**Product**
A battery-powered glazing robot that also works as a small pick-and-carry crane. It lifts panes by vacuum, and its operator walks with it.

**Who needs it**
Glazing contractors and hire firms, who buy from a dealer's catalogue. They set heavy panes where a mobile crane can't go.

**Lifting**
- 1,000 kg on a hook and 600 kg of glass, both with the arm drawn in
- 150 kg of glass 2.3 m ahead of the machine's front
- 150 kg pane set upright, its centre 4 m above the floor
- Rated load at most two thirds of the tipping load (ISO 4305)

**Handling the pane**
- Panes from 1.8 x 1.3 m, upright or leaning 15° on a rack
- Full turn in the pane's own plane; 30° either way to square it to the opening
- 400 mm of sideways correction either way at full reach, with the wheels still

**Moving about**
- Drives with the pane held; 4 km/h with the arm drawn in
- Climbs and parks on a 10% ramp, unladen
- With the lifting head off: passes a 1,100 mm doorway and fits a goods lift 2,600 mm deep
- At most 2,100 kg, for a common plant trailer

**Safety**
- A single vacuum failure must not drop the pane
- The arm can be lowered without power
- The machine must stop before it pins a walking operator

**Duty and environment**
- One shift per charge: 20 minutes of driving, 20 minutes of arm movement, 2 hours of holding glass
- Overnight charging from a 110 to 240 V socket
- Building sites, indoors and in rain

**Business**
- 150 machines a year
- Middle price class: cost matters, but less than safe handling
- Processes and suppliers are open

The designer's answer:

**1. Load cases**
- Close in, 600 kg of glass weighs 5.9 kN. This sizes the head.
- At full reach, tipping governs. I allow 180 kg there.
- On the hook, 1,000 kg weighs 9.8 kN.

**2. A boom that folds into a lift car**
- For pads 2.3 m ahead of the tyres, a rigid boom would be 3.2 m long. It won't fit the lift.
- One telescopic stage could just fit. With 360 mm of overlap it needs sections of about 1.8 m, which puts the drawn-in pads 1.2 m ahead of the axle.
- Two 1,000 mm strokes put them at 855 mm. The 600 kg then tip the machine about the front axle with 0.51 t·m instead of 0.71, so I take three sections.
- Fully out, the pads stand 2,855 mm ahead of the axle.
- The sections are 190 x 230, 160 x 200 and 130 x 170 mm, of 8 mm S355. About 10 kN·m at the base mouth bends the middle section with 10,000,000 / 319,000 = 31 MPa, before deducting its chamfered corners. The wall is there for the wear pads: 44 kN on 90 x 62 mm is 8 MPa.

**3. Staying upright while carrying**
- Forward outriggers would keep the machine from driving up to the opening. Tipping is held by weight instead: a 40 mm steel floor, a tail block, and 12 ballast plates of 19 kg.
- Two side legs end in castors, so the machine can roll with them out. A castor takes up to an estimated 1,260 kg with the pane and 1,440 with 1,000 kg on the hook and 400 mm of boom out; it is rated for 1,500. The second figure leaves only 4%, so that load must be weighed under a castor.
- An M36 screw moves each castor 28 mm down and 128 mm up. Wound down too far, or on a rise, the castors can lift the front wheels. They stand 283 mm behind the axle, so at full reach the machine then pitches forward at (270 x 2.855 - 1,820 x 0.283) / 3.138 = 82 kg, and its brake, which acts on the front wheels, no longer holds it. The load limiter needs a signal that the front wheels bear; the model has none yet.
- A leg floats 4 mm on its pin. Its sensor answers only when the leg is out and bearing. Without both signals, the load limiter keeps the boom in its travelling position.

**4. A small slew instead of a full circle**
- ±10° about an axis 720 mm behind the front axle moves the pads 3,575 x sin 10° = 620 mm sideways. A full slewing ring would add cost and need support all round.
- With boom and head (410 kg) all counted at the tilt pivot, a 70 mm kingpin alone would take up to 180 x 9.81 x 3.58 + 410 x 9.81 x 3.11 = 18,800 N·m. In bending that is 18,800,000 / 33,700 = 558 MPa, too close to yield. So the turret's tail runs under a bolted arc at a radius of about 760 mm, which needs at most 18.8 / 0.76 = 25 kN to hold it down.

**5. What each axis needs and gives**
- **Travel:** a 10% ramp with 3% rolling drag needs 0.13 x 1,820 x 9.81 x 0.23 = 534 N·m. The transaxle gives 370 continuously and 1,100 for seconds. Its brake holds 700.
- **Luff:** with boom and head (410 kg) all counted at the tilt pivot, full reach needs at most 22.8 kN·m. 1,000 kg on the hook with 400 mm out needs more, at most 1,000 x 9.81 x 1.97 + 410 x 9.81 x 2.19 = 28,100 N·m. The 80 mm cylinder gives 90 kN x 0.47 m = 42 kN·m level, and 33 at the top.
- **Slew:** friction at 0.15 and a 5% side slope need about 0.2 x 18.8 = 3.8 kN·m. The cylinder is rated at 5.8.
- **Telescope:** 600 kg, the head and the moving sections need about 8 kN at 60°, and 1,000 kg on the hook at most 1,410 x 9.81 x sin 60° = 12 kN, plus pad friction. Each cylinder pushes 35 kN and pulls 18.
- **Tilt:** 600 kg and the head ask about 3.1 kN·m with the pane upright. The actuator gives 8.2 with the boom level and 5.1 at -60°.
- **Pane rotation:** 0.8 N·m x 2,000 x 0.45 = 720 N·m. That turns 600 kg gripped up to 110 mm off centre.
- **Swivel and steering:** by hand. The swivel locks every 20° up to ±40°.

**6. Keeping the pane upright at every height**
- A cylinder from the same foot straight onto the head would have a lever of only 34 mm at -90°. Rockers and a link keep 86 mm there, and carry the motion round to +30°.
- At the actuator's relief pressure each link plate is pulled with 32 kN. Its eyes are 72 mm wide on a 52 mm shank: 32,200 / ((72 - 35) x 10) = 87 MPa beside the bush.
- The actuator is a self-contained electro-hydraulic unit, so no oil hose runs out along the boom to the head.

**7. Two vacuum circuits, interleaved**
- Six 440 mm pads are split three and three. Each circuit has two diagonal corners and one middle pad, so what remains is spread over the pane.
- Three pads at -0.6 bar press with 3 x 0.147 m² x 60 kPa = 26.5 kN. At a friction of 0.5 they hold 13.2 kN, 2.2 times the pane; pads of 400 mm would hold 10.9 kN, only 1.8 times. The trade asks for twice, and wet glass grips less. So one circuit must hold 11.8 kN at the friction measured on wet glass. The pads, just clear of neighbours 460 mm away, do so down to 11.8 / 26.5 = 0.45; if wet glass grips less, heavy panes need extra pads further out, which load the arms more.
- Each pump follows its own vacuum switch, even with the key off or the stop button pressed.
- With one circuit lost, an arm root takes an estimated 1,160 N·m. The 40 x 40 x 5 mm tube, with its rounded corners, then sees 1,160,000 / 6,130 = 189 MPa.

**8. The operator at the tiller**
- The machine drives only with the tiller leaning 40° to 70°. The belly switch then stands at least 270 mm behind the foot guard.
- Tiller first, the controller holds it to 1.5 km/h everywhere. Down a 10% ramp the brake slows it by only (700 / 0.23 - 0.1 x 1,820 x 9.81) / 1,820 = 0.69 m/s², so it needs 0.42² / (2 x 0.69) = 0.13 m. On the level with 1,000 kg on the hook it needs 0.42² x 2,820 x 0.23 / (2 x 700) = 0.08 m. The ramp leaves 0.14 m of the 270 mm for the brake's delay, which may thus last 0.14 / 0.42 = 0.33 s. From 2.5 km/h it would need about 0.35 m down the ramp and 0.22 m on the level with 1,000 kg, both plus that delay.

**9. Head off, hook on**
- The head hangs on two 25 mm pins with linch clips, a cable plug and two vacuum couplings.
- With the head off, a separately bought hook hangs on the lower pin. The pin is bent with 9,810 x 98 / 4 / 1,480 = 162 MPa, which suits 42CrMo4.

**10. Power, cables and hoses**
- Two 12 V, 180 Ah batteries feed one controller, which runs either the traction motor or the pump.
- The shift takes 0.84 kWh for driving, 1.25 for the pump and 0.19 for vacuum: 2.3 of 4.3 kWh. The controls and the head's motors come on top, and at 105 to 156 A an AGM battery gives well under its rated capacity. The maker must state what is left at those currents; if it's too little, the batteries must grow.
- Head cable and vacuum hoses rise through the turret and follow the boom in an energy chain. A rotary union passes the vacuum across the endless pane rotation.

**Making 150 a year**
- Chassis, turret, boom and head: mostly S355 plate, laser- or flame-cut, bent where needed and welded. Castings wouldn't repay their patterns. Bearing seats are bored or reamed after welding.
- Boom sections: two bent shells each, with a seam along each side.
- Pins: turned 42CrMo4. Most pivots run in bronze bushes.
- Covers: 2 mm sheet steel, cut, bent and powder-coated.
- Pad frame: sawn square tube, zinc-coated, set by star knobs.
- Pad lips: compression-moulded EPDM. At 900 a year they earn a mould.
- Valve manifold: milled aluminium.
- Bought: transaxle, wheels, castors, cylinders, power unit, valves, slewing ring, gearmotor, batteries and all electronics but the control board, which is made to our own layout.

**Assembly and service**
1. Weld and paint the frames; press in the bushes.
2. Fit transaxle, wheels, steering and tiller.
3. Fit hydraulics, vacuum units, electrics, batteries and ballast.
4. Lower the turret onto its bushes, bolt on the hold-down arc and pin in the slew cylinder.
5. Nest the boom sections; slide in the mouth pads with their keepers and screw them on from outside.
6. Pin on the luff cylinder and boom; add the energy chain.
7. Pin on the head and fit the pads.
8. Fit beacon, display and stop button, lay the remaining cables and hoses, and leak-test both vacuum circuits.
9. Fit covers and stabilizers.

Wear pads are reshimmed to 0.3 mm of play. The luff pins have grease nipples.

**Check against the brief**
- **1,000 kg hook:** strength and stability to be tested. Drawn in, the hook is only 170 mm ahead of the axle, above the mudguard, so a bulky load needs some boom out. The load limiter therefore allows 1,000 kg with up to 400 mm out: while the front tyres bear, the machine then tips at (1,550 x 0.855 - 410 x 0.4) / 0.57 = 2,040 kg, and two thirds are 1,360.
- **600 kg close in; 150 kg at 2.3 m:** pads reach 2,625 mm ahead of the tyres. With the machine at 1,820 kg, the estimated tipping loads are 1,550 kg drawn in and 270 kg fully out, so 600 and 180 kg keep the two-thirds rule while the front tyres bear. To be tested. A swivel drive lowers the 180 kg by two thirds of its weight, which may be at most 270 - 1.5 x 150 = 45 kg at the pads.
- **Pane centre at 4 m:** met, 4.6 m at 60°.
- **Pane size and lean:** met; the pads span 1,644 x 1,160 mm and tilt from -90° to +30°. Any extra ones come off for small panes.
- **Turn, sideways correction:** met; endless and ±620 mm.
- **Squaring:** missed. The swivel reaches ±40° but locks only every 20°. In between, as after most slews, the pane is steadied by hand. A loose pane can crush someone, and at 4 m no hand reaches it: the swivel needs a self-locking drive that holds at every angle. Its torque, its place on the wrist, its driver output and its wiring are still to be worked out.
- **Driving with the pane:** to be tested; 0.4 m/s with the boom out.
- **4 km/h:** met by gearing; 4.83 rad/s x 0.23 m = 1.11 m/s, and with the pane 3% drag takes 0.03 x 2,420 x 9.81 x 0.23 = 164 of 370 N·m.
- **Ramp:** climbing in short bursts to be tested. It takes 534 N·m against 370 continuous, so how long the motor stands that must first be worked out with its supplier. Parking met; 0.1 x 1,820 x 9.81 x 0.23 = 411 of 700 N·m.
- **Doorway:** met; 980 mm, or 1,025 with both castors turned outward.
- **Lift:** met, 2,287 mm.
- **Mass:** the budget is 1,600 kg, but the pieces add up to about 1,820. Both are within 2,100; to be weighed. A lighter machine would also tip sooner.
- **Single vacuum failure:** one circuit holds twice the 600 kg down to a friction of 0.45; to be tested on wet glass.
- **Lowering without power:** a knob on the luff valve; to be tested.
- **Operator's safety:** at 1.5 km/h the estimated stop takes 0.13 m of the 0.27 m, plus the brake's delay; to be tested, both down a 10% ramp and on the level with 1,000 kg.
- **Shift and charging:** 95 Ah at 15 A takes 6.3 hours, plus the share of the controls and the head's motors and the final taper; to be tested once the maker has stated what the batteries give at 105 to 156 A.
- **Rain:** to be tested.
- **Price class:** not costed.

**Trade-offs and open points**
- With the boom at 60° and the tilt at -90°, the actuator gives 3.0 kN·m against 2.8 needed. Whatever weight the head gains must come out of that 0.2. This stays open: the need must be reckoned again with the swivel drive and half the pane's thickness, and above 3.0 the actuator needs a larger bore.
- Turning the tiller at standstill takes an estimated 200 to 260 N. EN 1005-3 starts from 200 N for pushing on foot, so this isn't settled either: the steering needs a longer tiller or power assistance.
- The rockers have only 11 mm of metal beyond their pins. Lifting pushes them. If the head jams, about 24 kN pulls each: 24,000 / 220 = 109 MPa.

The swivel drive, the front wheels' signal and the lighter steering are still missing from the model that follows, and hold up its release.

design.py (build123d, millimetres) builds the pieces and their assembly, and ends with product, the parts list, where each made piece names the folder of its shop programs. Its other words: bodies: what moves as one, the first standing still; joins: how the copies of a body hold; joints: a tree, each at 0 in the pose drawn; stops: copies that meet at the end of a range; loops: pins that close a linkage; couples: gears, screws, belts and cables; rolls: how it runs on the floor; springs: their two ends; cables: drawn only; order: each copy with the way it comes from, and how far; show: about six seconds of the product at work; along: threaded on before the wire is fixed; bends: pressed aside as the other moves; carries: the load of its use; yearly: how many are made in a year; spec: the ratings, loads, sizes and flows of such a product; drives: what moves each axis; tools: tool points with their payload; harnesses: wires and cables with their ends, holds and runs, cut to length. Part 1 of 6:

FILE: design.py
"""Battery glazing robot and 1,000 kg pick-and-carry crane, with its six-pad vacuum head."""
from math import acos, atan2, cos, degrees, dist, hypot, pi, radians, sin, sqrt, tan

from build123d import *


# Running gear. x is forward from the front axle, y to the left.
WIDTH, TYRE_D, TYRE_W, RIM_D = 980, 460, 210, 210
AXLE_Z = TYRE_D / 2
HUB_Y, HUB_PCD, HUB_PILOT, RIM_T = 355, 140, 94, 8  # 5 x 140 wheel hub, pilot 94
AXLE_PAD_Z, AXLE_PLATE_T = 285, 15
AXLE_BOLTS = [(x, y) for x in (-65, 65) for y in (195, 253)]
MOTOR_AT = (-180, 300)  # traction motor
STEER_X, STEER_LOCK = -1750, 90
REAR_TYRE_D, REAR_TYRE_W, REAR_TRACK, REAR_HUB_W = 400, 160, 280, 80
GUARD_Z, GUARD_T, GUARD_HALF, GUARD_LONG = 500, 4, 240, 190
GUARD_BARS = [(-290, 75), (-240, 300)]  # a boot doesn't pass under the lower one
GUARD_SCREWS = [(x, y) for x in (-75, 75) for y in (-75, 75)]
CROWN_T, STEER_STOP_R, SPINDLE_D, AXLE_TUBE_D, AXLE_BORE = 20, 86, 60, 50, 25.05
HEAD_TUBE_D, HEAD_TUBE_Z, HEAD_TUBE_H, NECK_Z, NECK_T = 120, 503, 122, 506, 12
NECK_SPLAY = 30  # the neck's webs run from the head tube to the side plates
TILLER_HUB, TILLER_HUB_Z, TILLER_PIVOT = 60, 640, (-105, 600)
TILLER_SWING, TILLER_LONG, TILLER_STOP_R, TILLER_MOUNTS = 80, 490, 45, (200, 225, 340, 365)
# It drives only between these two leans. The belly switch is then 270 to 410 behind the foot guard, and the grips 520 to 670 behind the steering axis
TILLER_CAM_R, DRIVE_LEAN, SWITCH_Z, SWITCH_SCREWS = 76, (40, 70), 78, (10, 26)
GAS_FOOT, GAS_ARM = (-145, 520), 235  # gas spring

# Chassis
FLOOR_Z, FLOOR_T, TAIL_BLOCK_H = 130, 40, 300  # floor and tail block are the fixed counterweight
FLOOR = FLOOR_Z + FLOOR_T
SPINE, WALL, RIB_T = 225, 10, 6
POD = SPINE + WALL
REAR_X, POD_REAR, SEAM_1, SEAM_2, POD_FRONT, BULKHEAD_X = -1400, -1327, -1070, -542, -340, -288
DECK_Z, DECK_T = 560, 15
DECK = DECK_Z + DECK_T
BODY_Y, BODY_Z, BEVEL, SKIN, SKIRT_Z = 368, 778, 44, 2, 160  # inside of the covers
WELL_REAR, WELL_Y = 258, 212  # the slewed turret stays 25 or more from the well's edge (ISO 13854, fingers)
NOSE_CREASE, NOSE_CORNER, NOSE_X, NOSE_Y, NOSE_Z = -290, -190, -87, 274, 630
RAIL_Y, RAIL_W, RAIL_T, SILL_T = 300, 30, 8, 6
SILL_Z = FLOOR + RAIL_W / 2
REAR_COVER_SCREWS, SIDE_COVER_SCREWS, NOSE_SCREWS, SKIRT_SCREWS = (-1287, -1112), (-1010, -600), (-500, -340), (-1010, -700, -390)
COVER_KNOB = (-1050, 705)
TOP_SCREWS = (*REAR_COVER_SCREWS, *SIDE_COVER_SCREWS, *NOSE_SCREWS)
MUDGUARD_Z, MUDGUARD_T, MUDGUARD_HALF, STAY_T = 500, 4, 452, 10
STAY_Z, STAYS_X, STAY_SCREW_Y = MUDGUARD_Z - MUDGUARD_T - STAY_T, (-190, 0), 410
LASHING_W, LASHING_EYE, LASHING_T, LASHING_PLAY = 64, 40, 25, 0.5  # the lashing bar lies in a notch of each side plate
LASHING_Z = MUDGUARD_Z - MUDGUARD_T - LASHING_T
BALLAST_W, BALLAST_H, BALLAST_T, BALLAST_COUNT = 244, 565, 20, 6  # 12 plates, 230 kg
BALLAST_X, BALLAST_BOLTS, BALLAST_STEP = -1197, (80, 330), (-46, 405)

# Stabilizers
LEG_X, LEG_Y, LEG_SWING, LEG_GAP = -283, 410, 90, 48
LEG_LOW, LEG_HIGH, LUG_T, TOP_LUG_T, LUG_GAP = 188, 455, 12, 25, 2
# A leg hangs 4 low on its pin until its castor bears. Only then, and only if it is swung out, does its finger reach the sensor in the upper lug
LEG_FLOAT, LEG_SENSOR, SENSOR_D, SENSOR_PITCH, SENSOR_LONG = 4, (-63, -36), 12, 1, 45
LEG_SEAT, LEG_TOP = LEG_LOW - LUG_GAP - LEG_FLOAT, LEG_HIGH + LUG_GAP + TOP_LUG_T  # the upper faces of the two lugs
CASTOR_D, CASTOR_W, CASTOR_H, CASTOR_TRAIL, CASTOR_STEM = 125, 50, 160, 40, 24
JACK_X, JACK_D, JACK_PITCH, JACK_TURNS, JACK_NUT = 535, 36, 4, (-7, 32), 60  # the castor goes 28 down and 128 up
JACK_FOOT_D, JACK_FOOT_H = 46, 40
LEG_TIP = CASTOR_H + JACK_TURNS[1] * JACK_PITCH
JACK_LOW = LEG_TIP + JACK_FOOT_H + 4 * JACK_PITCH
JACK_HIGH = JACK_LOW + JACK_NUT
LEG_BACK, LEG_BELLY = ((130, 433), (470, 396)), ((82, 210), (430, 298))
LEG_TIE = (490, 350)
INDEX_R, INDEX_HOLE, INDEX_LIFT, STOP_R = 60, 16.5, 15, 34

# Turret
SLEW_X, SLEW_SWING, SLEW_LEVER, SLEW_ANCHOR = -720, 10, 290, -310
KINGPIN_D, KINGPIN_PCD, HOUSING_D, HOUSING_H, BRIDGE_W = 70, 102, 110, 160, 160
SLIDE_T, TURRET_T, TURRET_HALF, TAIL_R = 5, 15, 122, 780
TURRET_Z = DECK + SLIDE_T
TURRET_TOP = TURRET_Z + TURRET_T
SLEW_Z = TURRET_TOP + 17
SLIDE_R, SLIDE_SCREWS, LINER_R, LINER_SCREWS = 660, (-80, 0, 80), 762, (-6, 0, 6)
KEEPER_R, KEEPER_BOLTS, KEEPER_ARC = 810, (-13, -6.5, 0, 6.5, 13), 15
CHEEK_GAP, CHEEK_T = 103, 12
HOSE_BARS = [(-925, 654), (-1340, 686)]
LUFF_PIVOT, LUFF_FOOT, LUFF_EYE, LUFF_RANGE = (-1400, 1340), (-1180, 905), (-130, 1130), (-15, 60)
FOOT_GREASE_ANGLE = 120  # the foot pin's cross hole lies square to the luff cylinder in mid-swing

# Boom. Sections are width, height and the chamfer of the lower corners; z is from the boom's axis.
BOOM_Z, BOOM_T, BOOM_R, STROKE = 1295, 8, 10, 1000
BASE, MIDDLE, TIP = (190, 230, 50), (160, 200, 41), (130, 170, 32)
BASE_X, MIDDLE_X, TIP_X = (-1450, 0), (-360, 1060), (720, 2100)
SEAM_UP, COLLAR_W, COLLAR_T, END_T, TAIL_IN = 42, 45, 8, 10, 30
WEAR_T, WEAR_LONG, BELLY_PITCH, SIDE_PITCH, TOP_PITCH, WEAR_Z = 5.5, 100, 18, 26, 90, 22
KEEP_T, KEEP_RAIL, KEEP_BAR, KEEP_PLAY = 5, 5, 16, 0.2  # the steel keeper round each pad in a mouth
SHIM_T, WEAR_LEAD = 1.2, 1  # each pad's shim is picked from 0 to 2.5 to leave 0.3 of play, and changed as it wears
TAIL_PAD_W, TAIL_PITCH, WEAR_SINK = 26, 70, 1.5
RAM_Z, RAM_BOLT, ROD_BOLT, FLANGE_T, SPIGOT_D, SPIGOT_IN = 38, 43, 32, 15, 24, 16
FLANGE_TOP, FLANGE_BOLTS = 124, (10, 114)  # over the first barrel's axis: its flange is screwed on below and above the second rod
FLOAT_D, FLOAT_HOLE, FLOAT_LONG, FLOAT_RIM = 15, 18, FLANGE_T + 0.5, 4  # one end of each telescope cylinder floats on two sleeves
HEEL_T, HEEL_BLOCK = FLANGE_T, 65
LIFT_PLATE_X, LIFT_RING_X, SENSOR_X = -1055, -1017, -800
CHAIN_Y, CHAIN_Z, CHAIN_R, CHAIN_W, CHAIN_H, CHAIN_PITCH = -172, 53, 75, 42, 30, 32
CHAIN_BEND, CHAIN_FIXED, CHAIN_MOVING, CHAIN_SCREWS = -290, -170, 710, [(-190, -14), (-190, 14)]
TRAY_X, TRAY_ARMS, TRAY_TIE, TIE_TAB_X, BUNDLE_Y = (-1385, -120), (-1000, -670, -340), -135, -1330, -80
GUIDE_X, GUIDE_W, GUIDE_H = (655, 2095), 60, 40
GUIDE_TOP = CHAIN_Z + GUIDE_H / 2
GUIDE_PLATES, GUIDE_PLATE_PITCH = (795, 1626), 30
GUIDE_SCREWS, GUIDE_FEET, CRADLE_X, CRADLE_PITCH = (2072, 2088), (-4, 20), 975, 100

# Head carrier: x from the boom's end, z from its axis
HEAD_X = TIP_X[1] + END_T
LOCK_PINS = [(42, 42), (60, -122)]
CARRIER_GAP, PLATE_T, ROCKER_GAP, BRACKET_GAP, LINK_GAP = 55, 10, 67, 80, 18
LINK_W, LINK_EYE, LINK_NOSE, LINK_BLEND = 52, 72, 10, 30  # the tilt link ends in plate eyes, wider than its shank and drawn out past their pins
ROCKER_PIVOT, ROCKER_TOP, TILT_PIVOT, ACTUATOR_FOOT = (150, 49), (132, 315), (282, -5), (-620, 265)
TILT_RANGE = (-90, 30)
GAUGES, GAUGE_SCREWS = [(-309, 228), (-214, 219)], [(-330, 165), (-200, 165)]
JUNCTION_AT, CARRIER_MOUNT = (-470, 172), (-135, 162)

# Wrist and pad frame: x and z from the tilt pivot
LINK_PIN, SWIVEL_X, SWIVEL_SWING, SOLE_Z, SHELF_Z = (20, 211), 89, 40, -89, 145
SWIVEL_INDEX_R, SHELF_R, SHELF_BACK = 75, 95, -104
RING_X, RING_Z, RING_H, INNER_PCD, OUTER_PCD = 231, 35, 45, 160, 260
ROTOR_BOLTS, ROTOR_DOWELS = (0, 30, 60, 90, 120, 150, 180, 270), (15, 165)
MODULE, RING_TEETH, PINION_TEETH, PINION_W, PINION_ANGLE = 3, 100, 18, 30, 157
GEARBOX_PCD, UNION_PCD, WEB_MOUNT, SLEEVE_MOUNT, BEAM_MOUNT = 90, 76, (-21, -62), 190, 470
FRAME_X, PAD_X, PAD_D, DISC_D, DISC_T = 323, 463, 440, 385, 12
BEAM, BEAM_LONG, BEAM_DROP, SLEEVE, SLEEVE_LONG = 60, 1630, 70, 70, 640
ARM, ARM_Y, ARM_END, PAD_Z, STUB_Y, BEAM_KNOB_Y = 40, 560, 420, 360, 274, 230
ARM_WALL, SLIDER, SLIDER_WALL = 5, 80, 9  # with one vacuum circuit lost, a corner pad puts 1,160 N m on its arm's root
ARM_STOP_Z, ARM_STOP_END = 185, 20  # two screws in each arm end its pad holder's way
HOLDER, BARREL_D, BARREL_LONG = 50, 34, 90
STEM_Y = (HOLDER + BARREL_D) / 2
DISC_BACK, BALL_Z, BALL_D, HUB_H, HUB_BOLT_PCD, PAD_PORT_R, PAD_TRAVEL = -25, -41, 28, 16, 58, 80, 10
PAD_RIBS, BAND_W, BAND_T = (18, 42, 66, 94, 116, 136, 156), 8, 0.8

# Under the covers
POWER_UNIT_AT, POWER_UNIT_BOLTS = (-1060, -85), [(x, y) for x in (0, 55) for y in (-100, 100)]
MANIFOLD_AT, MANIFOLD, VALVE_X, VALVE_Z = (-1015, 125), (200, 90, 70), (45, 100, 155), 38
# The common four-way cavity of size 10 (VC10-4): thread 7/8-14 UNF, then three lands, each with its diameter and the depth at which it begins
CAVITY_THREAD, CAVITY_PITCH, CAVITY_CORE, CAVITY_SEAL, CAVITY_DEEP, LANDS = 22.23, 1.814, 20.4, 24, 76, [(19.05, 22.2), (17.48, 38.1), (15.88, 54)]
PORT_B, PORT_P, PORT_A, PORT_T, PORT_D = 18.3, 34, 50, 70, 6
MANIFOLD_BOLTS = [(x, y) for x in (15, 185) for y in (14, (PORT_P + PORT_T) / 2)]  # midway between the galleries, with 6.9 of wall to their threads
PUMP_AT, PUMP_FEET = (-545, 160), [(x, y) for x in (-50, 50) for y in (-45, 45)]
TANK_AT, TANK_FEET = (-365, 150), [(-48, -48), (48, 48)]
BATTERY, BATTERY_X, CLAMP_X = (560, 125, 317), SEAM_1 + RIB_T / 2, -780
BUFFER_T = 3
PANEL_X, PANEL_T, PANEL_SCREWS = (-470, -130), 8, (-450, -250)
PANEL = DECK_Z + PANEL_T
# name: centre, and the offset of two screws that stand diagonally
PANEL_UNITS = {"Fuse holder": ((-355, 306), (52, 0)), "Contactor": ((-258, 290), (0, 38)), "Drive controller": ((-360, 70), (65, 128)),
               "Charger": ((-200, 112), (42, 100)), "Head driver": ((-205, -70), (30, 62)), "Radio receiver": ((-205, -225), (25, 52)),
               "Battery switch": ((-355, -306), (52, 0))}
# The M8 terminals of three of these units, from their centres: the battery's side, then the load's
FUSE_POLES, CONTACTOR_POLES, SWITCH_POLES = [(-30, 0, 30), (30, 0, 30)], [(-16, 16, 30), (-16, -16, 30)], [(-30, 0, 44), (30, 0, 44)]
BUS_W, BUS_T = 20, 5  # 165 A on 100 mm2
SWITCH_KEY_Z, AERIAL_AT, VENT_AT = 18, (-110, 590), (-420, 640)
BOARD_AT, BOARD, BOARD_HOLES = (-365, -175), (150, 190, 1.6), [(x, y) for x in (-69, 69) for y in (-89, 0, 89)]
BEACON_AT, DISPLAY_AT, LAMP_Z, LAMP_SCREWS = (-1428, 305), (-1358, 338), 776, [(272, 730), (328, 730)]
TIE_PITCH, TIE_HOLE, TIE_BAR_T = 20, 7, 4
CABLE_BARS, CABLE_PORT, TILLER_PORT = [(-450, 466), (-648, 330), (-792, 330), (-1352, 480)], (-1358, 535), STEER_X + 115
MAINS_AT, MAINS_BOX, MAINS_WALL, MAINS_LID_T = (150, 432), (120, 80, 52), 3, 5
# From the middle of the mains box: the inlet, the earth stud, the box's own screws and those of its lid, and the gland's height above the bulkhead
INLET_AT, EARTH_AT, MAINS_FEET, MAINS_LID_SCREWS, MAINS_GLAND_H = (-20, 23), (25, -15), [(-42, 0), (42, 0)], [(x, y) for x in (-54, 54) for y in (-34, 34)], 38
LOOM_X, LOOM_Y, LOOM_H = -268, (-290, 190), 90
PAN_X, PAN_Z, PAN_SCREWS, PAN_LIP = (-1321, -1000), 522, (-1295, -1030), 12
BOX_AT, BOX_PITCH = (-676, 198), 180

PITCH = {3: 0.5, 4: 0.7, 5: 0.8, 6: 1, 8: 1.25, 10: 1.5, 12: 1.75, 14: 2, 16: 2}
CLEAR = {3: 3.2, 4: 4.5, 5: 5.5, 6: 6.6, 8: 9, 10: 11, 12: 13.5, 14: 15.5, 16: 17.5}
G14, G14_PITCH = 13.16, 1.337  # ISO 228 G1/4
PIN_PLAY, END_PLAY, STOP_HOLE, CUP_SEAT = 0.08, 0.8, 9.96, 94.94  # the last two: press fits for a 10 m6 dowel and a 95 bearing cup
PIN_LOCKS = {25: (6, 19), 30: (6, 21), 40: (10, 30)}  # by a pin's diameter: the screw through its head, and how far off the axis it stands
EDGE = 0.3  # the cut edges that a hand meets are broken by this much
FWD, AFT, LEFT, RIGHT, UP, DOWN = (1, 0, 0), (-1, 0, 0), (0, 1, 0), (0, -1, 0), (0, 0, 1), (0, 0, -1)
CUT = Mode.SUBTRACT

# 42CrMo4 is bought quenched and tempered. Screws without a lock nut go in with threadlocker; bushes and wear pads are greased.
S355, S235, DC01, CRMO, BRONZE, ALU = "structural steel S355", "mild steel S235", "steel DC01", "alloy steel 42CrMo4", "phosphor bronze", "aluminium 6061-T6"
ORANGE, BLACK, ZINC, GREY = "#f04e0c paint", "#22252b paint", "zinc steel", "#8494a3 paint"
PIECES = {}


def made(name, material, finish, **more):
    """Enters a piece that the shop makes in the parts list."""
    PIECES[name] = {"folder": name.lower().replace(" ", "_"), "material": material, "finish": finish, **more}
    return lambda function: function


def bought(name, what, material, finish, grams, **more):
    """Enters a bought piece in the parts list."""
    PIECES[name] = {"bought": what, "material": material, "finish": finish, "grams": grams, **more}
    return lambda function: function


def thread(d, at, way, length, male=False, pitch=None):
    return {"male": male, "d": d, "pitch": pitch or PITCH[d], "from": list(at), "to": list(Vector(at) + Vector(way) * length)}


def polar(r, angle, about=(0, 0)):
    return (about[0] + r * cos(radians(angle)), about[1] + r * sin(radians(angle)))


def bolt_circle(d, count, start=0, about=(0, 0)):
    return [polar(d / 2, start + 360 * k / count, about) for k in range(count)]


def heading(a, b):
    return degrees(atan2(b[1] - a[1], b[0] - a[0]))


def closed(turns):
    """A face from corners (one point) and arcs (three points), joined by straight lines."""
    edges = []
    for turn, following in zip(turns, turns[1:] + turns[:1]):
        if len(turn) == 3:
            edges.append(Edge.make_three_point_arc(*turn))
        if (Vector(following[0]) - Vector(turn[-1])).length > 1e-6:
            edges.append(Edge.make_line(turn[-1], following[0]))
    return Face(Wire(edges))


def outline(*corners):
    """Sketch shape through corners (x, y), or (x, y, radius) where they are rounded."""
    points, turns = [Vector(c[0], c[1]) for c in corners], []
    for k, (corner, p) in enumerate(zip(corners, points)):
        if len(corner) == 2:
            turns.append([p])
            continue
        a, b = (points[k - 1] - p).normalized(), (points[(k + 1) % len(points)] - p).normalized()
        half, r = acos(a.dot(b)) / 2, corner[2]
        turns.append([p + a * (r / tan(half)), p + (a + b).normalized() * (r / sin(half) - r), p + b * (r / tan(half))])
    return closed(turns)


def lobed(*lobes):
    """Sketch shape laid anticlockwise round circles (x, y, radius) and corners (x, y); a negative radius is a hollow."""
    lobes = [(*c, 0)[:3] for c in lobes]
    leave = [heading(a, b) - degrees(acos((a[2] - b[2]) / dist(a[:2], b[:2]))) for a, b in zip(lobes, lobes[1:] + lobes[:1])]
    turns = []
    for k, (x, y, r) in enumerate(lobes):
        sweep = (leave[k] - leave[k - 1]) % 360 - 360 * (r < 0)
        turns.append([polar(r, leave[k - 1] + sweep * f, (x, y)) for f in ((0, 0.5, 1) if r else (0,))])
    return closed(turns)


def sector(r0, r1, half, towards=180):
    return closed([[polar(r, towards + way * f * half) for f in (-1, 0, 1)] for r, way in ((r1, 1), (r0, -1))])


def panel(x0, x1, y0, y1, r=0):
    return outline(*[(x, y, r) if r else (x, y) for x, y in ((x0, y0), (x1, y0), (x1, y1), (x0, y1))])


def ring(inside, outside, z0, z1, c=0.5):
    """Half section of a ring with its four edges chamfered."""
    a, b = inside / 2, outside / 2
    return outline((a + c, z0), (b - c, z0), (b, z0 + c), (b, z1 - c), (b - c, z1), (a + c, z1), (a, z1 - c), (a, z0 + c))


def strip(points, t, r):
    """Section of bent sheet: the metal lies left of the line through the points, r is the inside radius."""
    p = [Vector(q) for q in points]
    ways = [(b - a).normalized() for a, b in zip(p, p[1:])]
    near, far = [], []
    for q, a, b in zip(p, ways[:1] + ways, ways + ways[-1:]):
        o = q + Vector(-a.Y - b.Y, a.X + b.X) * (t / (1 + a.dot(b)))
        turn = a.cross(b).Z
        radii = ((), ()) if abs(turn) < 1e-9 else ((r + t,), (r,)) if turn > 0 else ((r,), (r + t,))
        near.append((q.X, q.Y, *radii[0]))
        far.append((o.X, o.Y, *radii[1]))
    return outline(*near, *far[::-1])


def folded(facets, edge, seams=(), t=SKIN, r=SKIN):
    """Adds a faceted cover: its inner faces, each anticlockwise from outside, with a bend wherever two share a side.
    The other sides are chamfered by edge; along a welded seam, a row of corners, the root stays square."""
    corners = [[Vector(p) for p in facet] for facet in facets]
    normals = [sum((a.cross(b) for a, b in zip(c, c[1:] + c[:1])), Vector()).normalized() for c in corners]
    bends = []
    for i, j in [(i, j) for j in range(len(facets)) for i in range(j)]:
        shared = [p for p in facets[i] if p in facets[j]]
        if len(shared) != 2:
            continue
        start, along = Vector(shared[0]), (Vector(shared[1]) - Vector(shared[0])).normalized()
        half, ends = acos(normals[i].dot(normals[j])) / 2, ([], [])
        for f in (i, j):
            for p, end in zip(shared, ends):
                k = facets[f].index(p)
                away = (Vector(next(q for q in (facets[f][k - 1], facets[f][(k + 1) % len(facets[f])]) if q not in shared)) - Vector(p)).normalized()
                corners[f][k] = Vector(p) + away * (r * tan(half) / away.cross(along).length)
                end.append((corners[f][k] - start).dot(along))
        middle = (normals[i] + normals[j]).normalized()
        centre = start + along * max(ends[0]) - middle * (r / cos(half))
        ways = (normals[i], middle, normals[j])
        bends.append(Solid.extrude(closed([[centre + w * r for w in ways], [centre + w * (r + t) for w in ways[::-1]]]), along * (min(ends[1]) - max(ends[0]))))
    flats = []
    for facet, c, n in zip(facets, corners, normals):
        flat = Solid.extrude(Face(Wire.make_polygon(c)), n * t)
        free = [(c[k - 1] + c[k]) / 2 + n * z for k in range(len(c)) for z, rows in ((0, [*facets, *seams]), (t, facets))
                if sum(facet[k - 1] in row and facet[k] in row for row in rows) == 1]
        flats.append(flat.chamfer(edge, None, [e for e in flat.edges() if any((e @ 0.5 - p).length < 1e-3 for p in free)]) if edge else flat)
    add(flats + bends)


def break_edges(part, t, size, where=lambda middle: True):
    """Chamfers the outline and cut-outs of the open part, a sheet of thickness t, on both sides. With size 0 it stays as cut."""
    faces = {}
    for face in part.faces():
        for edge in face.edges():
            faces.setdefault(edge, []).append(face)
    pairs = [(edge, *both) for edge, both in faces.items() if len(both) == 2 and not edge.is_closed and abs(edge.length - t) > 1e-3]
    if size:
        chamfer([edge for edge, a, b in pairs if where(edge @ 0.5) and a.normal_at(edge @ 0.5).dot(b.normal_at(edge @ 0.5)) < 0.5], size)


def gear(teeth, backlash=0.2):
    """Involute spur gear, 20 degrees, with a tooth on +x."""
    pitch_r, involute = MODULE * teeth / 2, lambda a: tan(a) - a
    base, root, tip = pitch_r * cos(radians(20)), pitch_r - 1.25 * MODULE, pitch_r + MODULE
    half = lambda r: degrees((pi * MODULE / 2 - backlash) / (2 * pitch_r) + involute(radians(20)) - involute(acos(min(base / r, 1))))
    flank, turns = (max(base, root), pitch_r, tip), []
    for k in range(teeth):
        a = 360 * k / teeth
        turns += [[polar(root, a - half(root))], [polar(r, a - half(r)) for r in flank], [polar(r, a + half(r)) for r in flank[::-1]], [polar(root, a + half(root))]]
    return closed(turns)


def holes(d, spots):
    """Cuts round holes in the open sketch."""
    with Locations(*spots):
        Circle(d / 2, mode=CUT)


def arc_slot(r, start, sweep, width, about=(0, 0)):
    """Cuts the slot in which a stop pin of 10 swings, and which it meets at both ends."""
    short = degrees((width - 10) / 2 / r)
    a, b = start + short, start + sweep - short
    SlotArc(Edge.make_three_point_arc(*[polar(r, angle, about) for angle in (a, (a + b) / 2, b)]), width, mode=CUT)


def block(x0, x1, y0, y1, z0, z1, r=0, mode=Mode.ADD):
    """Extrudes a rectangle, its upright edges rounded, into the open part."""
    extrude(Pos(0, 0, z0) * panel(x0, x1, y0, y1, r), amount=z1 - z0, dir=UP, mode=mode)


def boss(d, at, way, length, mode=Mode.ADD):
    """Extrudes a circle from a point into the open part."""
    extrude(Face(Wire.make_circle(d / 2, Plane(at, z_dir=way))), amount=length, dir=way, mode=mode)


def hexagon(flats, at, way, length, mode=Mode.ADD):
    extrude(Plane(at, z_dir=way) * outline(*bolt_circle(flats / cos(pi / 6), 6)), amount=length, dir=way, mode=mode)


def drilled(d, at, way, depth):
    """A blind hole that ends in the drill's point."""
    section = Plane(at, z_dir=way) * (Plane.XZ * outline((0, 0), (d / 2, 0), (d / 2, depth), (0, depth + 0.3 * d)))
    revolve(section, Axis(at, way), mode=CUT)


def tapped(d, at, way, depth):
    """A blind thread, drilled three pitches deeper."""
    drilled(round(d - PITCH[d], 1), at, way, depth + 3 * PITCH[d])
    boss(d, at, way, depth, CUT)


def countersunk(d, at, depth, sink=0.0):
    """A hole down from a top face for an ISO 10642 screw, whose head lies sink below that face."""
    top, r = 1.12 * d + sink, CLEAR[d] / 2
    revolve(Pos(at) * (Plane.XZ * outline((0, 0), (top, 0), (r, r - top), (r, -depth), (0, -depth))), Axis(at, UP), mode=CUT)


# ---------------------------------------------------------------- Standard parts
FLATS = {5: 8, 6: 10, 8: 13, 10: 16, 12: 18, 14: 21, 16: 24}
STANDARDS = {"Cap screw": "ISO4762", "Button screw": "ISO7380", "Countersunk screw": "ISO10642", "Hex bolt": "ISO4017", "Lock nut": "ISO7040",
             "Washer": "ISO7089"}


def make_cap_screw(d, length):
    with BuildPart() as p:
        boss({**FLATS, 3: 5.5, 4: 7, 5: 8.5}[d], (0, 0, 0), UP, d)
        boss(d, (0, 0, 0), DOWN, length)
        hexagon(0.8 * d, (0, 0, d), DOWN, 0.55 * d, CUT)
    return p.part


def make_button_screw(d, length):
    with BuildPart() as p:
        with BuildSketch(Plane.XZ):
            add(closed([[(0, -length)], [(d / 2, -length)], [(d / 2, 0)], [(0.875 * d, 0), (0.68 * d, 0.34 * d), (0.38 * d, 0.55 * d)], [(0, 0.55 * d)]]))
        revolve(axis=Axis.Z)
        hexagon(0.6 * d, (0, 0, 0.55 * d), DOWN, 0.33 * d, CUT)
    return p.part


def make_countersunk_screw(d, length):
    with BuildPart() as p:
        with BuildSketch(Plane.XZ):
            add(outline((0, -length), (d / 2, -length), (d / 2, -0.62 * d), (1.12 * d, 0), (0, 0)))
        revolve(axis=Axis.Z)
        hexagon(0.6 * d, (0, 0, 0), DOWN, 0.44 * d, CUT)
    return p.part


def make_hex_bolt(d, length):
    with BuildPart() as p:
        hexagon(FLATS[d], (0, 0, 0), UP, {8: 5.3, 10: 6.4, 12: 7.5, 14: 8.8, 16: 10}[d])
        boss(d, (0, 0, 0), DOWN, length)
    return p.part


def make_lock_nut(d):
    high = {5: 4.7, 6: 5.2, 10: 8.4, 12: 10.8, 16: 14.8}[d]
    with BuildPart() as p:
        hexagon(FLATS[d], (0, 0, 0), UP, high)
        boss(0.88 * FLATS[d], (0, 0, high), UP, 0.3 * d)
        Hole(d / 2)
    return p.part


def make_washer(d):
    with BuildPart() as p:
        boss(2 * d, (0, 0, 0), UP, 2.5)
        Hole((d + 1) / 2)
    return p.part


def stop_pin(length):
    with BuildPart() as p:
        boss(10, (0, 0, 0), UP, length)
        chamfer(p.edges().filter_by(GeomType.CIRCLE), 1)
    return p.part


@bought("Short stop pin", "hardened dowel pin 10 m6 x 24, DIN 6325", "bearing steel 100Cr6", "steel", 15)
def make_short_stop_pin():
    return stop_pin(24)


@bought("Leg stop pin", "hardened dowel pin 10 m6 x 40, DIN 6325", "bearing steel 100Cr6", "steel", 25)
def make_leg_stop_pin():
    return stop_pin(40)


@bought("Long stop pin", "hardened dowel pin 10 m6 x 80, DIN 6325", "bearing steel 100Cr6", "steel", 49)
def make_long_stop_pin():
    return stop_pin(80)


def sleeve(inside, outside, length, c=0.5):
    with BuildPart() as p:
        with BuildSketch(Plane.XZ):
            add(ring(inside, outside, 0, length, c))
        revolve(axis=Axis.Z)
    return p.part


# ---------------------------------------------------------------- Pins and bushes, shared by the joints of one size
def pin(d, grip, locked=True, holed=True):
    """Headed pivot pin; a screwed cap on its other end keeps it in. Where it turns under load, a screw through its head locks it to its plate."""
    r, end, head = (d - PIN_PLAY) / 2, grip + END_PLAY, sum(PIN_LOCKS[d]) - 0.5 if locked else d / 2 + 7
    with BuildPart() as p:
        with BuildSketch(Plane.XZ):
            add(outline((0, -6), (head - 1, -6), (head, -5), (head, 0), (r, 0), (r, end - 2), (r - 1, end), (0, end)))
        revolve(axis=Axis.Z)
        tapped(6, (0, 0, end), DOWN, 14)
        if locked and holed:
            boss(PIN_LOCKS[d][0] + 0.4, (0, PIN_LOCKS[d][1], 0), DOWN, 6, CUT)
    return p.part


def pin_seat(d, centre, angle):
    """Cuts a pin's bore in the open sketch, and beside it the thread for its locking screw."""
    screw, r = PIN_LOCKS[d]
    holes(d, [centre])
    holes(screw, [polar(r, angle, centre)])


def greased(blank, head, z, past=5, angle=90):
    """A pin with a grease way from a nipple in its head to its bushes."""
    with BuildPart() as p:
        add(blank)
        drilled(8.5, (0, 0, head), UP, z + past - head)
        boss(10, (0, 0, head), UP, 12, CUT)
        boss(5.5, (*polar(-40, angle), z), (*polar(1, angle), 0), 80, CUT)
    return p.part


@bought("Grease nipple", "flush grease nipple M10, DIN 3405", "steel", ZINC, 8, threads=[thread(10, (0, 0, 0), DOWN, 10, True)])
def make_grease_nipple():
    with BuildPart() as p:
        boss(10, (0, 0, 0), DOWN, 10)
        hexagon(11, (0, 0, 0), UP, 3)
        drilled(7, (0, 0, 3), DOWN, 0.5)
    return p.part


def pin_cap(d):
    with BuildPart() as p:
        boss(d + 14, (0, 0, 0), UP, 6)
        chamfer(p.edges().sort_by(Axis.Z)[-1], 1)
        countersunk(6, (0, 0, 6), 6)
    return p.part


def bush(bore, seat, length, flange, thick, press):
    """Flanged bush: the flange stands on z = 0. The shank is larger than its seat by press, and its bore closes by as much."""
    a, b = (bore + press) / 2, (seat + press) / 2
    with BuildPart() as p:
        with BuildSketch(Plane.XZ):
            add(outline((a + 0.3, -length), (b - 0.4, -length), (b, 1 - length), (b, 0), (flange / 2, 0), (flange / 2, thick), (a + 0.5, thick), (a, thick - 0.5), (a, 0.3 - length)))
        revolve(axis=Axis.Z)
    return p.part


# diameter and grip of each pivot pin
PINS = {"Turret pin": (40, 2 * (CHEEK_GAP + CHEEK_T)), "Luff foot pin": (40, 2 * (CHEEK_GAP + CHEEK_T)), "Luff eye pin": (40, 72),
        "Slew pin": (25, 64), "Leg pin": (25, LEG_TOP - LEG_SEAT + LUG_T),
        "Bracket pin": (30, 2 * (BRACKET_GAP + PLATE_T)), "Rocker pin": (30, 2 * (ROCKER_GAP + PLATE_T)),
        "Actuator pin": (30, 2 * (CARRIER_GAP + PLATE_T)), "Swivel pin": (30, SHELF_Z - SOLE_Z + 2 * LUG_T + LUG_GAP), "Tiller pin": (16, TILLER_HUB + 2 * PLATE_T)}


@made("Turret pin", CRMO, ZINC)
def make_turret_pin():
    return greased(pin(*PINS["Turret pin"]), -6, 72)


@made("Luff foot pin", CRMO, ZINC)
def make_luff_foot_pin():
    return greased(pin(*PINS["Luff foot pin"]), -6, PINS["Luff foot pin"][1] / 2 - 1, -1.5, FOOT_GREASE_ANGLE)


@made("Luff eye pin", CRMO, ZINC)
def make_luff_eye_pin():
    return greased(pin(*PINS["Luff eye pin"]), -6, PINS["Luff eye pin"][1] / 2)


@made("Slew pin", CRMO, ZINC)
def make_slew_pin():
    return pin(*PINS["Slew pin"])


@made("Leg pin", CRMO, ZINC)
def make_leg_pin():
    return pin(*PINS["Leg pin"], locked=False)


@made("Bracket pin", CRMO, ZINC)
def make_bracket_pin():
    return pin(*PINS["Bracket pin"])


@made("Rocker pin", CRMO, ZINC)
def make_rocker_pin():
    return pin(*PINS["Rocker pin"])


@made("Actuator pin", CRMO, ZINC)
def make_actuator_pin():
    return pin(*PINS["Actuator pin"])


@made("Swivel pin", CRMO, ZINC)
def make_swivel_pin():
    return pin(*PINS["Swivel pin"])


@made("Tiller pin", CRMO, ZINC)
def make_tiller_pin():
    return pin(*PINS["Tiller pin"], locked=False)


@made("Pin cap 16", S235, ZINC)
def make_pin_cap_16():
    return pin_cap(16)


@made("Pin cap 25", S235, ZINC)
def make_pin_cap_25():
    return pin_cap(25)


@made("Pin cap 30", S235, ZINC)
def make_pin_cap_30():
    return pin_cap(30)


@made("Pin cap 40", S235, ZINC)
def make_pin_cap_40():
    return pin_cap(40)


@made("Bush 25", BRONZE, "bronze")
def make_bush_25():
    return bush(25, 30, 12, 38, LUG_GAP - END_PLAY / 2, 0.06)


@made("Bush 30", BRONZE, "bronze")
def make_bush_30():
    return bush(30, 35, 10, 44, LUG_GAP - END_PLAY / 2, 0.07)


@made("Bush 40", BRONZE, "bronze")
def make_bush_40():
    return bush(40, 46, 40, 60, 3 - END_PLAY / 2, 0.07)


@made("Bush 70", BRONZE, "bronze")
def make_bush_70():
    return bush(KINGPIN_D, 80, 50, 100, SLIDE_T, 0.09)


@made("Bush 16", "acetal (POM)", "#3f9fdc plastic")
def make_bush_16():  # a spring, a washer or a lug keeps its flange down
    return bush(16.15, 22, 15, 32, 4, 0.09)


@made("Swivel lock boss", S355, ZINC)
def make_swivel_lock_boss():  # doubles the length of the plunger's thread
    with BuildPart() as p:
        boss(36, (0, 0, 0), UP, LUG_T)
        Hole(12)
    return p.part


PLUNGER = "spring index plunger M24x2, hardened pin 16"


@bought("Plunger body", PLUNGER, "steel", ZINC, 110, threads=[thread(24, (0, 0, 0), DOWN, 2 * LUG_T, True, 2)])
def make_plunger_body():
    with BuildPart() as p:
        boss(24, (0, 0, -2 * LUG_T), UP, 2 * LUG_T + 22)
        hexagon(27, (0, 0, 0), UP, 12)
        Hole(8.05)
        boss(20, (0, 0, 1), UP, INDEX_LIFT + 3, CUT)
    return p.part


@bought("Plunger pin", PLUNGER, "steel", "black plastic", 130)
def make_plunger_pin():
    tip = -3 * LUG_T - LUG_GAP
    with BuildPart() as p:
        with BuildSketch(Plane.XZ):
            add(outline((0, tip), (6.5, tip), (8, tip + 1.5), (8, 1), (9.9, 1), (9.9, 4), (8, 4), (8, 22), (12, 22), (12, 32), (17, 36, 3), (17, 46, 5), (0, 46)))
        revolve(axis=Axis.Z)
    return p.part


# ---------------------------------------------------------------- Chassis weldment
def shifted(spots, by):
    return [(x + by[0], y + by[1]) for x, y in spots]


def mirrored(half):
    """The corners of a whole outline from those on its +y side."""
    return [*half, *[(c[0], -c[1], *c[2:]) for c in half[::-1]]]


def floor_blank():
    edge = POD + 8
    with BuildPart() as p:
        with BuildSketch():
            add(outline(*mirrored([(BULKHEAD_X + 18, POD), (POD_FRONT, POD), (POD_FRONT, BODY_Y), (POD_REAR, BODY_Y), (POD_REAR, edge), (REAR_X, edge)])))
            holes(120, [(SLEW_X, 0)])  # reaches the kingpin's cap
            holes(80, mirrored([TANK_AT]))  # reach the water separators' drain cocks
        extrude(amount=FLOOR_T)
    return p.part


@made("Floor", S355, BLACK)
def make_floor():
    feet = [spot for centre, spots in ((PUMP_AT, PUMP_FEET), (TANK_AT, TANK_FEET)) for at in mirrored([centre]) for spot in shifted(spots, at)]
    with BuildPart() as p:
        add(floor_blank())
        chamfer(p.edges(), EDGE)
        for d, spots in ((10, shifted(POWER_UNIT_BOLTS, POWER_UNIT_AT)), (8, shifted(MANIFOLD_BOLTS, MANIFOLD_AT)), (6, feet)):
            for spot in spots:
                tapped(d, (*spot, FLOOR_T), DOWN, 2 * d + 3)
    return p.part


@made("Tail block", S355, BLACK)
def make_tail_block(edge=EDGE):
    with BuildPart() as p:
        block(-POD - 8, POD + 8, FLOOR_Z, FLOOR_Z + TAIL_BLOCK_H, 0, FLOOR_T, 8)
        break_edges(p.part, FLOOR_T, edge)
    return p.part


@made("Side plate", S355, BLACK)
def make_side_plate(edge=EDGE):
    arch, horn, notch = AXLE_PAD_Z + AXLE_PLATE_T, 655, LASHING_W / 2 + LASHING_PLAY
    with BuildPart() as p:
        with BuildSketch():
            add(outline((REAR_X, FLOOR), (-200, FLOOR), (-110, arch, 20), (150, arch), (195, 345), (195, 430), (100, STAY_Z), (-240, STAY_Z, 10), (-240, DECK_Z),
                        (-960, DECK_Z, 10), (-960, horn, 10), (-1110, horn, 10), (-1200, DECK_Z), (REAR_X, DECK_Z)))
            add(panel(STAYS_X[0] - notch, STAYS_X[0] + notch, LASHING_Z, STAY_Z), mode=CUT)  # seats the lashing bar
            holes(16, [(BALLAST_X, FLOOR + z) for z in BALLAST_BOLTS])
            holes(26, [CABLE_PORT])
            holes(6, [(x, PAN_Z + 22) for x in PAN_SCREWS])
            holes(8, [(CLAMP_X + x, FLOOR + BATTERY[2] + 40) for x in (-25, 25)])
        extrude(amount=WALL)
        for x in PANEL_SCREWS:
            tapped(5, (x, DECK_Z, WALL / 2), (0, -1, 0), 12)
        break_edges(p.part, WALL, edge, lambda middle: middle.Y < DECK_Z - 1)  # the top, where deck and arch are welded on, stays square
    return p.part


@made("Ballast boss", S355, BLACK)
def make_ballast_boss():  # doubles the length of the ballast bolt's thread
    with BuildPart() as p:
        boss(36, (0, 0, 0), UP, WALL)
        Hole(8)
    return p.part


@made("Rear bulkhead", S355, BLACK)
def make_rear_bulkhead():
    with BuildPart() as p:
        with BuildSketch():
            add(panel(-SPINE, SPINE, FLOOR, DECK_Z))
            holes(26, [(0, CABLE_PORT[1] + 3)])  # tiller cable
            holes(20, shifted([INLET_AT], MAINS_AT))
            holes(6, shifted([EARTH_AT], MAINS_AT))  # the paint is masked round it
            holes(5, shifted(MAINS_FEET, MAINS_AT))
        extrude(amount=WALL)
    return p.part


@made("Front bulkhead", S355, BLACK)
def make_front_bulkhead():
    with BuildPart() as p:
        with BuildSketch():
            add(panel(-SPINE, SPINE, FLOOR, DECK_Z - 10))
            add(panel(-110, 90, 370, 490, 25), mode=CUT)  # motor cables
        extrude(amount=WALL)
    return p.part


@made("Bumper plate", S355, BLACK)
def make_bumper_plate(edge=EDGE):
    with BuildPart() as p:
        with BuildSketch():
            Rectangle(2 * SPINE, 90)
            SlotOverall(90, 34, mode=CUT)  # towing eye
        extrude(amount=WALL)
        break_edges(p.part, WALL, edge)
    return p.part


@made("Axle plate", S355, BLACK)
def make_axle_plate():
    with BuildPart() as p:
        with BuildSketch():
            add(panel(-92, 92, 172, 272, 8))
            holes(CLEAR[14], AXLE_BOLTS)
        extrude(amount=AXLE_PLATE_T)
    return p.part


@made("Bridge plate", S355, BLACK)
def make_bridge_plate():
    with BuildPart() as p:
        with BuildSketch():
            Rectangle(BRIDGE_W, 2 * SPINE)
            holes(HOUSING_D + 0.3, [(0, 0)])
        extrude(amount=DECK_T)
    return p.part


@made("Bridge web", S355, BLACK)
def make_bridge_web():
    with BuildPart() as p:
        with BuildSketch():
            Rectangle(2 * SPINE, HOUSING_H - 20 - 2 * DECK_T)
            holes(30, [(-140, 0), (140, 0)])  # vents
        extrude(amount=WALL)
    return p.part


@made("Kingpin housing", S355, BLACK)
def make_kingpin_housing():
    return sleeve(80, HOUSING_D, HOUSING_H, 1)


@made("Rear deck", S355, BLACK)
def make_rear_deck(edge=EDGE):
    with BuildPart() as p:
        with BuildSketch():
            add(lobed((-1335, -POD), (-1335, POD), (-1540, POD), (-1600, 80), (STEER_X, 0, HEAD_TUBE_D / 2 + 16), (-1600, -80), (-1540, -POD)))
            holes(HEAD_TUBE_D + 0.3, [(STEER_X, 0)])
            holes(20, [(TILLER_PORT, 0)])  # tiller cable
            holes(12, [polar(KEEPER_R, 180 + a, (SLEW_X, 0)) for a in KEEPER_BOLTS])
            holes(5, [(SLEW_X - SLIDE_R, y) for y in SLIDE_SCREWS])
        extrude(amount=DECK_T)
        break_edges(p.part, DECK_T, edge)
    return p.part


NECK_ROOT = REAR_X + 5 - STEER_X


@made("Neck plate", S355, BLACK)
def make_neck_plate(edge=EDGE):
    """With the deck and the webs it makes a three-cornered box as wide as the chassis, whose flanges pull and push on the side plates.
    The rear wheels' 6.6 kN put 80 MPa on its welds."""
    corner = REAR_X - STEER_X
    with BuildPart() as p:
        with BuildSketch():
            Circle(HEAD_TUBE_D / 2 + 14)
            add(outline(*mirrored([(NECK_ROOT, SPINE), (corner, SPINE), (corner, POD), (110, STEER_STOP_R + 14, 60), (9, STEER_STOP_R + 14)])))  # its two ears are the steering stops
            holes(HEAD_TUBE_D + 0.3, [(0, 0)])
            holes(16, [(NECK_ROOT - 40, 0)])  # drain
        extrude(amount=NECK_T)
        break_edges(p.part, NECK_T, edge)
    return p.part


@made("Neck web", S355, BLACK)
def make_neck_web():
    splay = radians(NECK_SPLAY)
    with BuildPart() as p:
        with BuildSketch():
            add(panel(HEAD_TUBE_D / 2, NECK_ROOT / cos(splay) - WALL / 2 * tan(splay), NECK_Z + NECK_T, DECK_Z))
        extrude(amount=WALL)
    return p.part


CUP_DEPTHS = (23, 26)  # seats for two 32012 bearings, ISO 355


def head_tube(bore):
    r, h, seat, mouth, (upper, lower) = HEAD_TUBE_D / 2, HEAD_TUBE_H, bore / 2, CUP_SEAT / 2 + 1, CUP_DEPTHS
    with BuildPart() as p:
        with BuildSketch(Plane.XZ):
            add(outline((mouth, 0), (r - 1, 0), (r, 1), (r, h - 1), (r - 1, h), (mouth, h), (seat, h - mouth + seat), (seat, h - upper), (43, h - upper),
                        (43, lower), (seat, lower), (seat, mouth - seat)))
        revolve(axis=Axis.Z)
    return p.part


@made("Head tube", S355, BLACK)
def make_head_tube():
    return head_tube(CUP_SEAT)


def rib_top():
    """The corners that the ribs share with the covers, from the side over the chamfer and past the rail's notch."""
    a, b = RAIL_Y + RAIL_W / 2 + 0.2, RAIL_Y - RAIL_W / 2 - 0.2
    return [(BODY_Y, BODY_Z - BEVEL - 1), (BODY_Y - BEVEL - 1, BODY_Z), (a, BODY_Z), (a, BODY_Z - RAIL_T), (b, BODY_Z - RAIL_T), (b, BODY_Z)]


def rib_foot():
    return [(POD, FLOOR), (BODY_Y - SILL_T, FLOOR), (BODY_Y - SILL_T, FLOOR + RAIL_W + 0.3), (BODY_Y, FLOOR + RAIL_W + 0.3)]


@made("Rear rib", S235, ORANGE)
def make_rear_rib(edge=EDGE):
    with BuildPart() as p:
        with BuildSketch():
            add(outline(*rib_foot(), *rib_top()[:2], (WELL_REAR, BODY_Z), (WELL_REAR, DECK_Z, 10), (POD, DECK_Z)))
            holes(6, LAMP_SCREWS)
        extrude(amount=RIB_T)
        break_edges(p.part, RIB_T, edge)
    return p.part


@made("Middle rib", S235, BLACK)
def make_middle_rib():
    with BuildPart() as p:
        with BuildSketch():
            add(outline(*rib_foot(), *rib_top(), (POD, BODY_Z)))
        extrude(amount=RIB_T)
    return p.part


@made("Cover tab", S235, BLACK)
def make_cover_tab():
    with BuildPart() as p:
        with BuildSketch():
            add(panel(SEAM_1 + RIB_T / 2 - COVER_KNOB[0], 13, -RAIL_W / 2, RAIL_W / 2))
            holes(8, [(0, 0)])
        extrude(amount=RAIL_T)
    return p.part


@made("Front rib", S235, BLACK)
def make_front_rib():
    with BuildPart() as p:
        with BuildSketch():
            add(outline(*rib_foot(), (BODY_Y, DECK_Z - 10), (POD, DECK_Z - 10)))
        extrude(amount=RIB_T)
    return p.part


@made("Arch rib", S235, BLACK)
def make_arch_rib():
    half = [(200, 735, 30), (200, DECK_Z), (BODY_Y, DECK_Z), *rib_top()]
    with BuildPart() as p:
        with BuildSketch():
            add(outline(*half, *[(-c[0], *c[1:]) for c in half[::-1]]))
        extrude(amount=RIB_T)
    return p.part


def top_rail(x0, x1):
    with BuildPart() as p:
        with BuildSketch():
            add(panel(x0, x1, -RAIL_W / 2, RAIL_W / 2))
            holes(6, [(x, 0) for x in TOP_SCREWS if x0 < x < x1])
        extrude(amount=RAIL_T)
    return p.part

@made("Rear rail", S235, BLACK)
def make_rear_rail():
    return top_rail(POD_REAR + RIB_T, SIDE_COVER_SCREWS[0] + 25)


@made("Front rail", S235, BLACK)
def make_front_rail():
    return top_rail(SIDE_COVER_SCREWS[1] - 25, NOSE_SCREWS[1] + 25)


@made("Sill", S235, BLACK)
def make_sill():
    with BuildPart() as p:
        with BuildSketch():
            add(panel(POD_REAR, POD_FRONT, -RAIL_W / 2, RAIL_W / 2))
            holes(6, [(x, 3) for x in REAR_COVER_SCREWS + SKIRT_SCREWS])
        extrude(amount=SILL_T)
    return p.part


@made("Lashing bar", S355, BLACK)
def make_lashing_bar(edge=EDGE):
    eye = WIDTH / 2 - 32
    with BuildPart() as p:
        with BuildSketch():
            SlotCenterToCenter(2 * eye, LASHING_W, rotation=90)
            holes(LASHING_EYE, [(0, eye), (0, -eye)])
            holes(8, [(0, STAY_SCREW_Y), (0, -STAY_SCREW_Y)])
        extrude(amount=LASHING_T)
        break_edges(p.part, LASHING_T, edge)
    return p.part


@made("Mudguard stay", S235, BLACK)
def make_mudguard_stay():
    with BuildPart() as p:
        with BuildSketch():
            Rectangle(40, 2 * STAY_SCREW_Y + 50)
            holes(8, [(0, STAY_SCREW_Y), (0, -STAY_SCREW_Y)])
        extrude(amount=STAY_T)
    return p.part


def tie_bar(half):
    """A strip across the machine, with a row of holes for cable ties."""
    with BuildPart() as p:
        with BuildSketch():
            add(outline(*mirrored([(9, half - 8), (16, half), (-16, half), (-9, half - 8)])))
            with GridLocations(0, TIE_PITCH, 1, 2 * (half // TIE_PITCH)):
                Circle(TIE_HOLE / 2, mode=CUT)
        extrude(amount=TIE_BAR_T / 2, both=True)
    return p.part


@made("Cable bar", S235, BLACK)
def make_cable_bar():
    return tie_bar(SPINE)


@made("Lower leg lug", S355, BLACK)
def make_lower_leg_lug():
    with BuildPart() as p:
        with BuildSketch():
            add(lobed((POD - LEG_Y, -46), (0, 0, 36), (POD - LEG_Y, 46)))
            holes(25, [(0, 0)])
        extrude(amount=LUG_T)
    return p.part


@made("Upper leg lug", S355, BLACK)
def make_upper_leg_lug():  # the right one lies upside down
    with BuildPart() as p:
        with BuildSketch():
            add(lobed((POD - LEG_Y, -46), (*LEG_SENSOR, 16), (INDEX_R, 0, 20), (0, 0, 32), (POD - LEG_Y, 46)))
            holes(25, [(0, 0)])
            holes(24, [(INDEX_R, 0)])
            holes(STOP_HOLE, [(-STOP_R, 0)])
            holes(SENSOR_D, [LEG_SENSOR])
        extrude(amount=TOP_LUG_T)
    return p.part


@made("Leg gusset", S355, BLACK)
def make_leg_gusset():
    with BuildPart() as p:
        with BuildSketch():
            add(panel(POD, LEG_Y - 54, LEG_SEAT, LEG_HIGH + LUG_GAP))
        extrude(amount=WALL)
    return p.part


@made("Anchor lug", S355, BLACK)
def make_anchor_lug():
    back = SEAM_1 + RIB_T / 2 - SLEW_X - SLEW_ANCHOR
    with BuildPart() as p:
        with BuildSketch():
            add(lobed((back, POD - SLEW_LEVER), (45, POD - SLEW_LEVER), (0, 0, 28), (back, 28)))
            pin_seat(25, (0, 0), 270)
        extrude(amount=TURRET_T)
    return p.part


# ---------------------------------------------------------------- Covers
def flank(x0, x1, skirt):
    """Side and chamfer of a left cover; skirt gives the side's corners at its front end."""
    shoulder = BODY_Z - BEVEL
    return [[(x, BODY_Y, z) for x, z in ((x0, SKIRT_Z), (x0, shoulder), (x1, shoulder), *skirt)],
            [(x0, BODY_Y, shoulder), (x0, BODY_Y - BEVEL, BODY_Z), (x1, BODY_Y - BEVEL, BODY_Z), (x1, BODY_Y, shoulder)]]


def cover_holes(top, side):
    for x in top:
        boss(7, (x, RAIL_Y, BODY_Z), UP, SKIN, CUT)
    for x in side:
        boss(7, (x, BODY_Y, SILL_Z + 3), LEFT, SKIN, CUT)


@made("Left ballast cover", DC01, ORANGE)
def make_left_ballast_cover(edge=EDGE):
    x0, x1, shoulder = POD_REAR, SEAM_1 - 2, BODY_Y - BEVEL
    with BuildPart() as p:
        folded([*flank(x0, x1, [(x1, SKIRT_Z)]), [(x0, shoulder, BODY_Z), (x0, WELL_REAR, BODY_Z), (x1, WELL_Y, BODY_Z), (x1, shoulder, BODY_Z)]], edge)
        cover_holes(REAR_COVER_SCREWS, REAR_COVER_SCREWS)
    return p.part


@made("Right ballast cover", DC01, ORANGE)
def make_right_ballast_cover(edge=EDGE):
    left = make_left_ballast_cover(edge)
    with BuildPart() as p:
        mirror(left, Plane.XZ)
    return p.part


@made("Left cover", DC01, ORANGE)
def make_left_cover(box=True, edge=EDGE):
    x0, x1, shoulder, well = SEAM_1 + 2, SEAM_2 - 2, BODY_Y - BEVEL, -830
    with BuildPart() as p:
        skirt = [(x1, MUDGUARD_Z - 1), (POD_FRONT, MUDGUARD_Z - 1), (POD_FRONT, SKIRT_Z)]
        folded([*flank(x0, x1, skirt), [(x, y, BODY_Z) for x, y in ((x0, shoulder), (x0, WELL_Y), (well, WELL_Y), (well, 1), (x1, 1), (x1, shoulder))]], edge)
        cover_holes(SIDE_COVER_SCREWS, SKIRT_SCREWS)
        boss(CLEAR[8], (COVER_KNOB[0], BODY_Y, COVER_KNOB[1]), LEFT, SKIN, CUT)
        for s in (1, -1) if box else ():
            boss(7, (BOX_AT[0] + s * BOX_PITCH / 2, BOX_AT[1], BODY_Z), UP, SKIN, CUT)
    return p.part


@made("Right cover", DC01, ORANGE)
def make_right_cover(edge=EDGE):
    left = make_left_cover(box=False, edge=edge)
    with BuildPart() as p:
        mirror(left, Plane.XZ)
    return p.part


@bought("Cover screw", "flat knurled screw M8 x 12, DIN 653", "steel", "blackened steel", 37, threads=[thread(8, (0, 0, 0), DOWN, 12, True)])
def make_cover_screw():
    with BuildPart() as p:
        boss(30, (0, 0, 0), UP, 6)
        chamfer(p.edges().sort_by(Axis.Z)[-1], 1)
        boss(8, (0, 0, 0), DOWN, 12)
    return p.part


def nose_corners(s=1):
    """Where the nose's facets meet on one side: at the seam, the crease, the chamfer's end, the corner, the front and its foot."""
    fall = (BODY_Z - NOSE_Z) / (NOSE_X - NOSE_CREASE)
    return [(x, s * y, z) for x, y, z in ((SEAM_2 + 2, BODY_Y - BEVEL, BODY_Z), (NOSE_CREASE, BODY_Y - BEVEL, BODY_Z), (NOSE_CREASE + BEVEL / fall, BODY_Y, BODY_Z - BEVEL),
                                          (NOSE_CORNER, BODY_Y, BODY_Z - fall * (NOSE_CORNER - NOSE_CREASE)), (NOSE_X, NOSE_Y, NOSE_Z), (NOSE_X, NOSE_Y, MUDGUARD_Z + 2))]


@made("Nose hood", DC01, ORANGE)
def make_nose_hood(edge=EDGE):
    left, right = nose_corners(), nose_corners(-1)
    with BuildPart() as p:
        folded([right[a:b] + left[a:b][::-1] for a, b in ((0, 2), (1, 5), (4, 6))], edge, [left, right])
        for x in NOSE_SCREWS:
            for s in (1, -1):
                boss(7, (x, s * RAIL_Y, BODY_Z), UP, SKIN, CUT)
        boss(12.5, (NOSE_X, *AERIAL_AT), FWD, SKIN, CUT)
    return p.part


def nose_cheek(edge):
    seam, crease, shoulder, corner, front, foot = nose_corners()
    back, low = (seam[0], BODY_Y, shoulder[2]), (NOSE_CORNER, BODY_Y, foot[2])
    with BuildPart() as p:
        folded([[(seam[0], BODY_Y, foot[2]), back, shoulder, corner, low], [back, seam, crease, shoulder], [corner, front, foot, low]], edge, [nose_corners()])
    return p.part


@made("Left nose cheek", DC01, ORANGE)
def make_left_nose_cheek(edge=EDGE):
    with BuildPart() as p:
        add(nose_cheek(edge))
        with BuildSketch(Plane.XZ.offset(-BODY_Y)):  # vents for charger and batteries
            with Locations(VENT_AT), GridLocations(0, 18, 1, 5):
                SlotOverall(130, 7)
        extrude(amount=-SKIN, mode=CUT)
        if edge:
            chamfer([e for face in p.faces() for vent in face.inner_wires() for e in vent.edges()], edge)
    return p.part


@made("Vent baffle", DC01, ORANGE)
def make_vent_baffle():  # leads rain from the vents down past the electrics panel
    with BuildPart() as p:
        with BuildSketch(Plane.YZ):
            add(strip([(-14, -90), (-14, 42), (0, 56), (0, 74)], SKIN, SKIN))
        extrude(amount=80, both=True)
    return p.part


@made("Right nose cheek", DC01, ORANGE)
def make_right_nose_cheek(edge=EDGE):
    left = nose_cheek(edge)
    with BuildPart() as p:
        mirror(left, Plane.XZ)
        boss(20, (PANEL_UNITS["Battery switch"][0][0], -BODY_Y, PANEL + SWITCH_KEY_Z), RIGHT, SKIN, CUT)  # for the battery switch's key
    return p.part
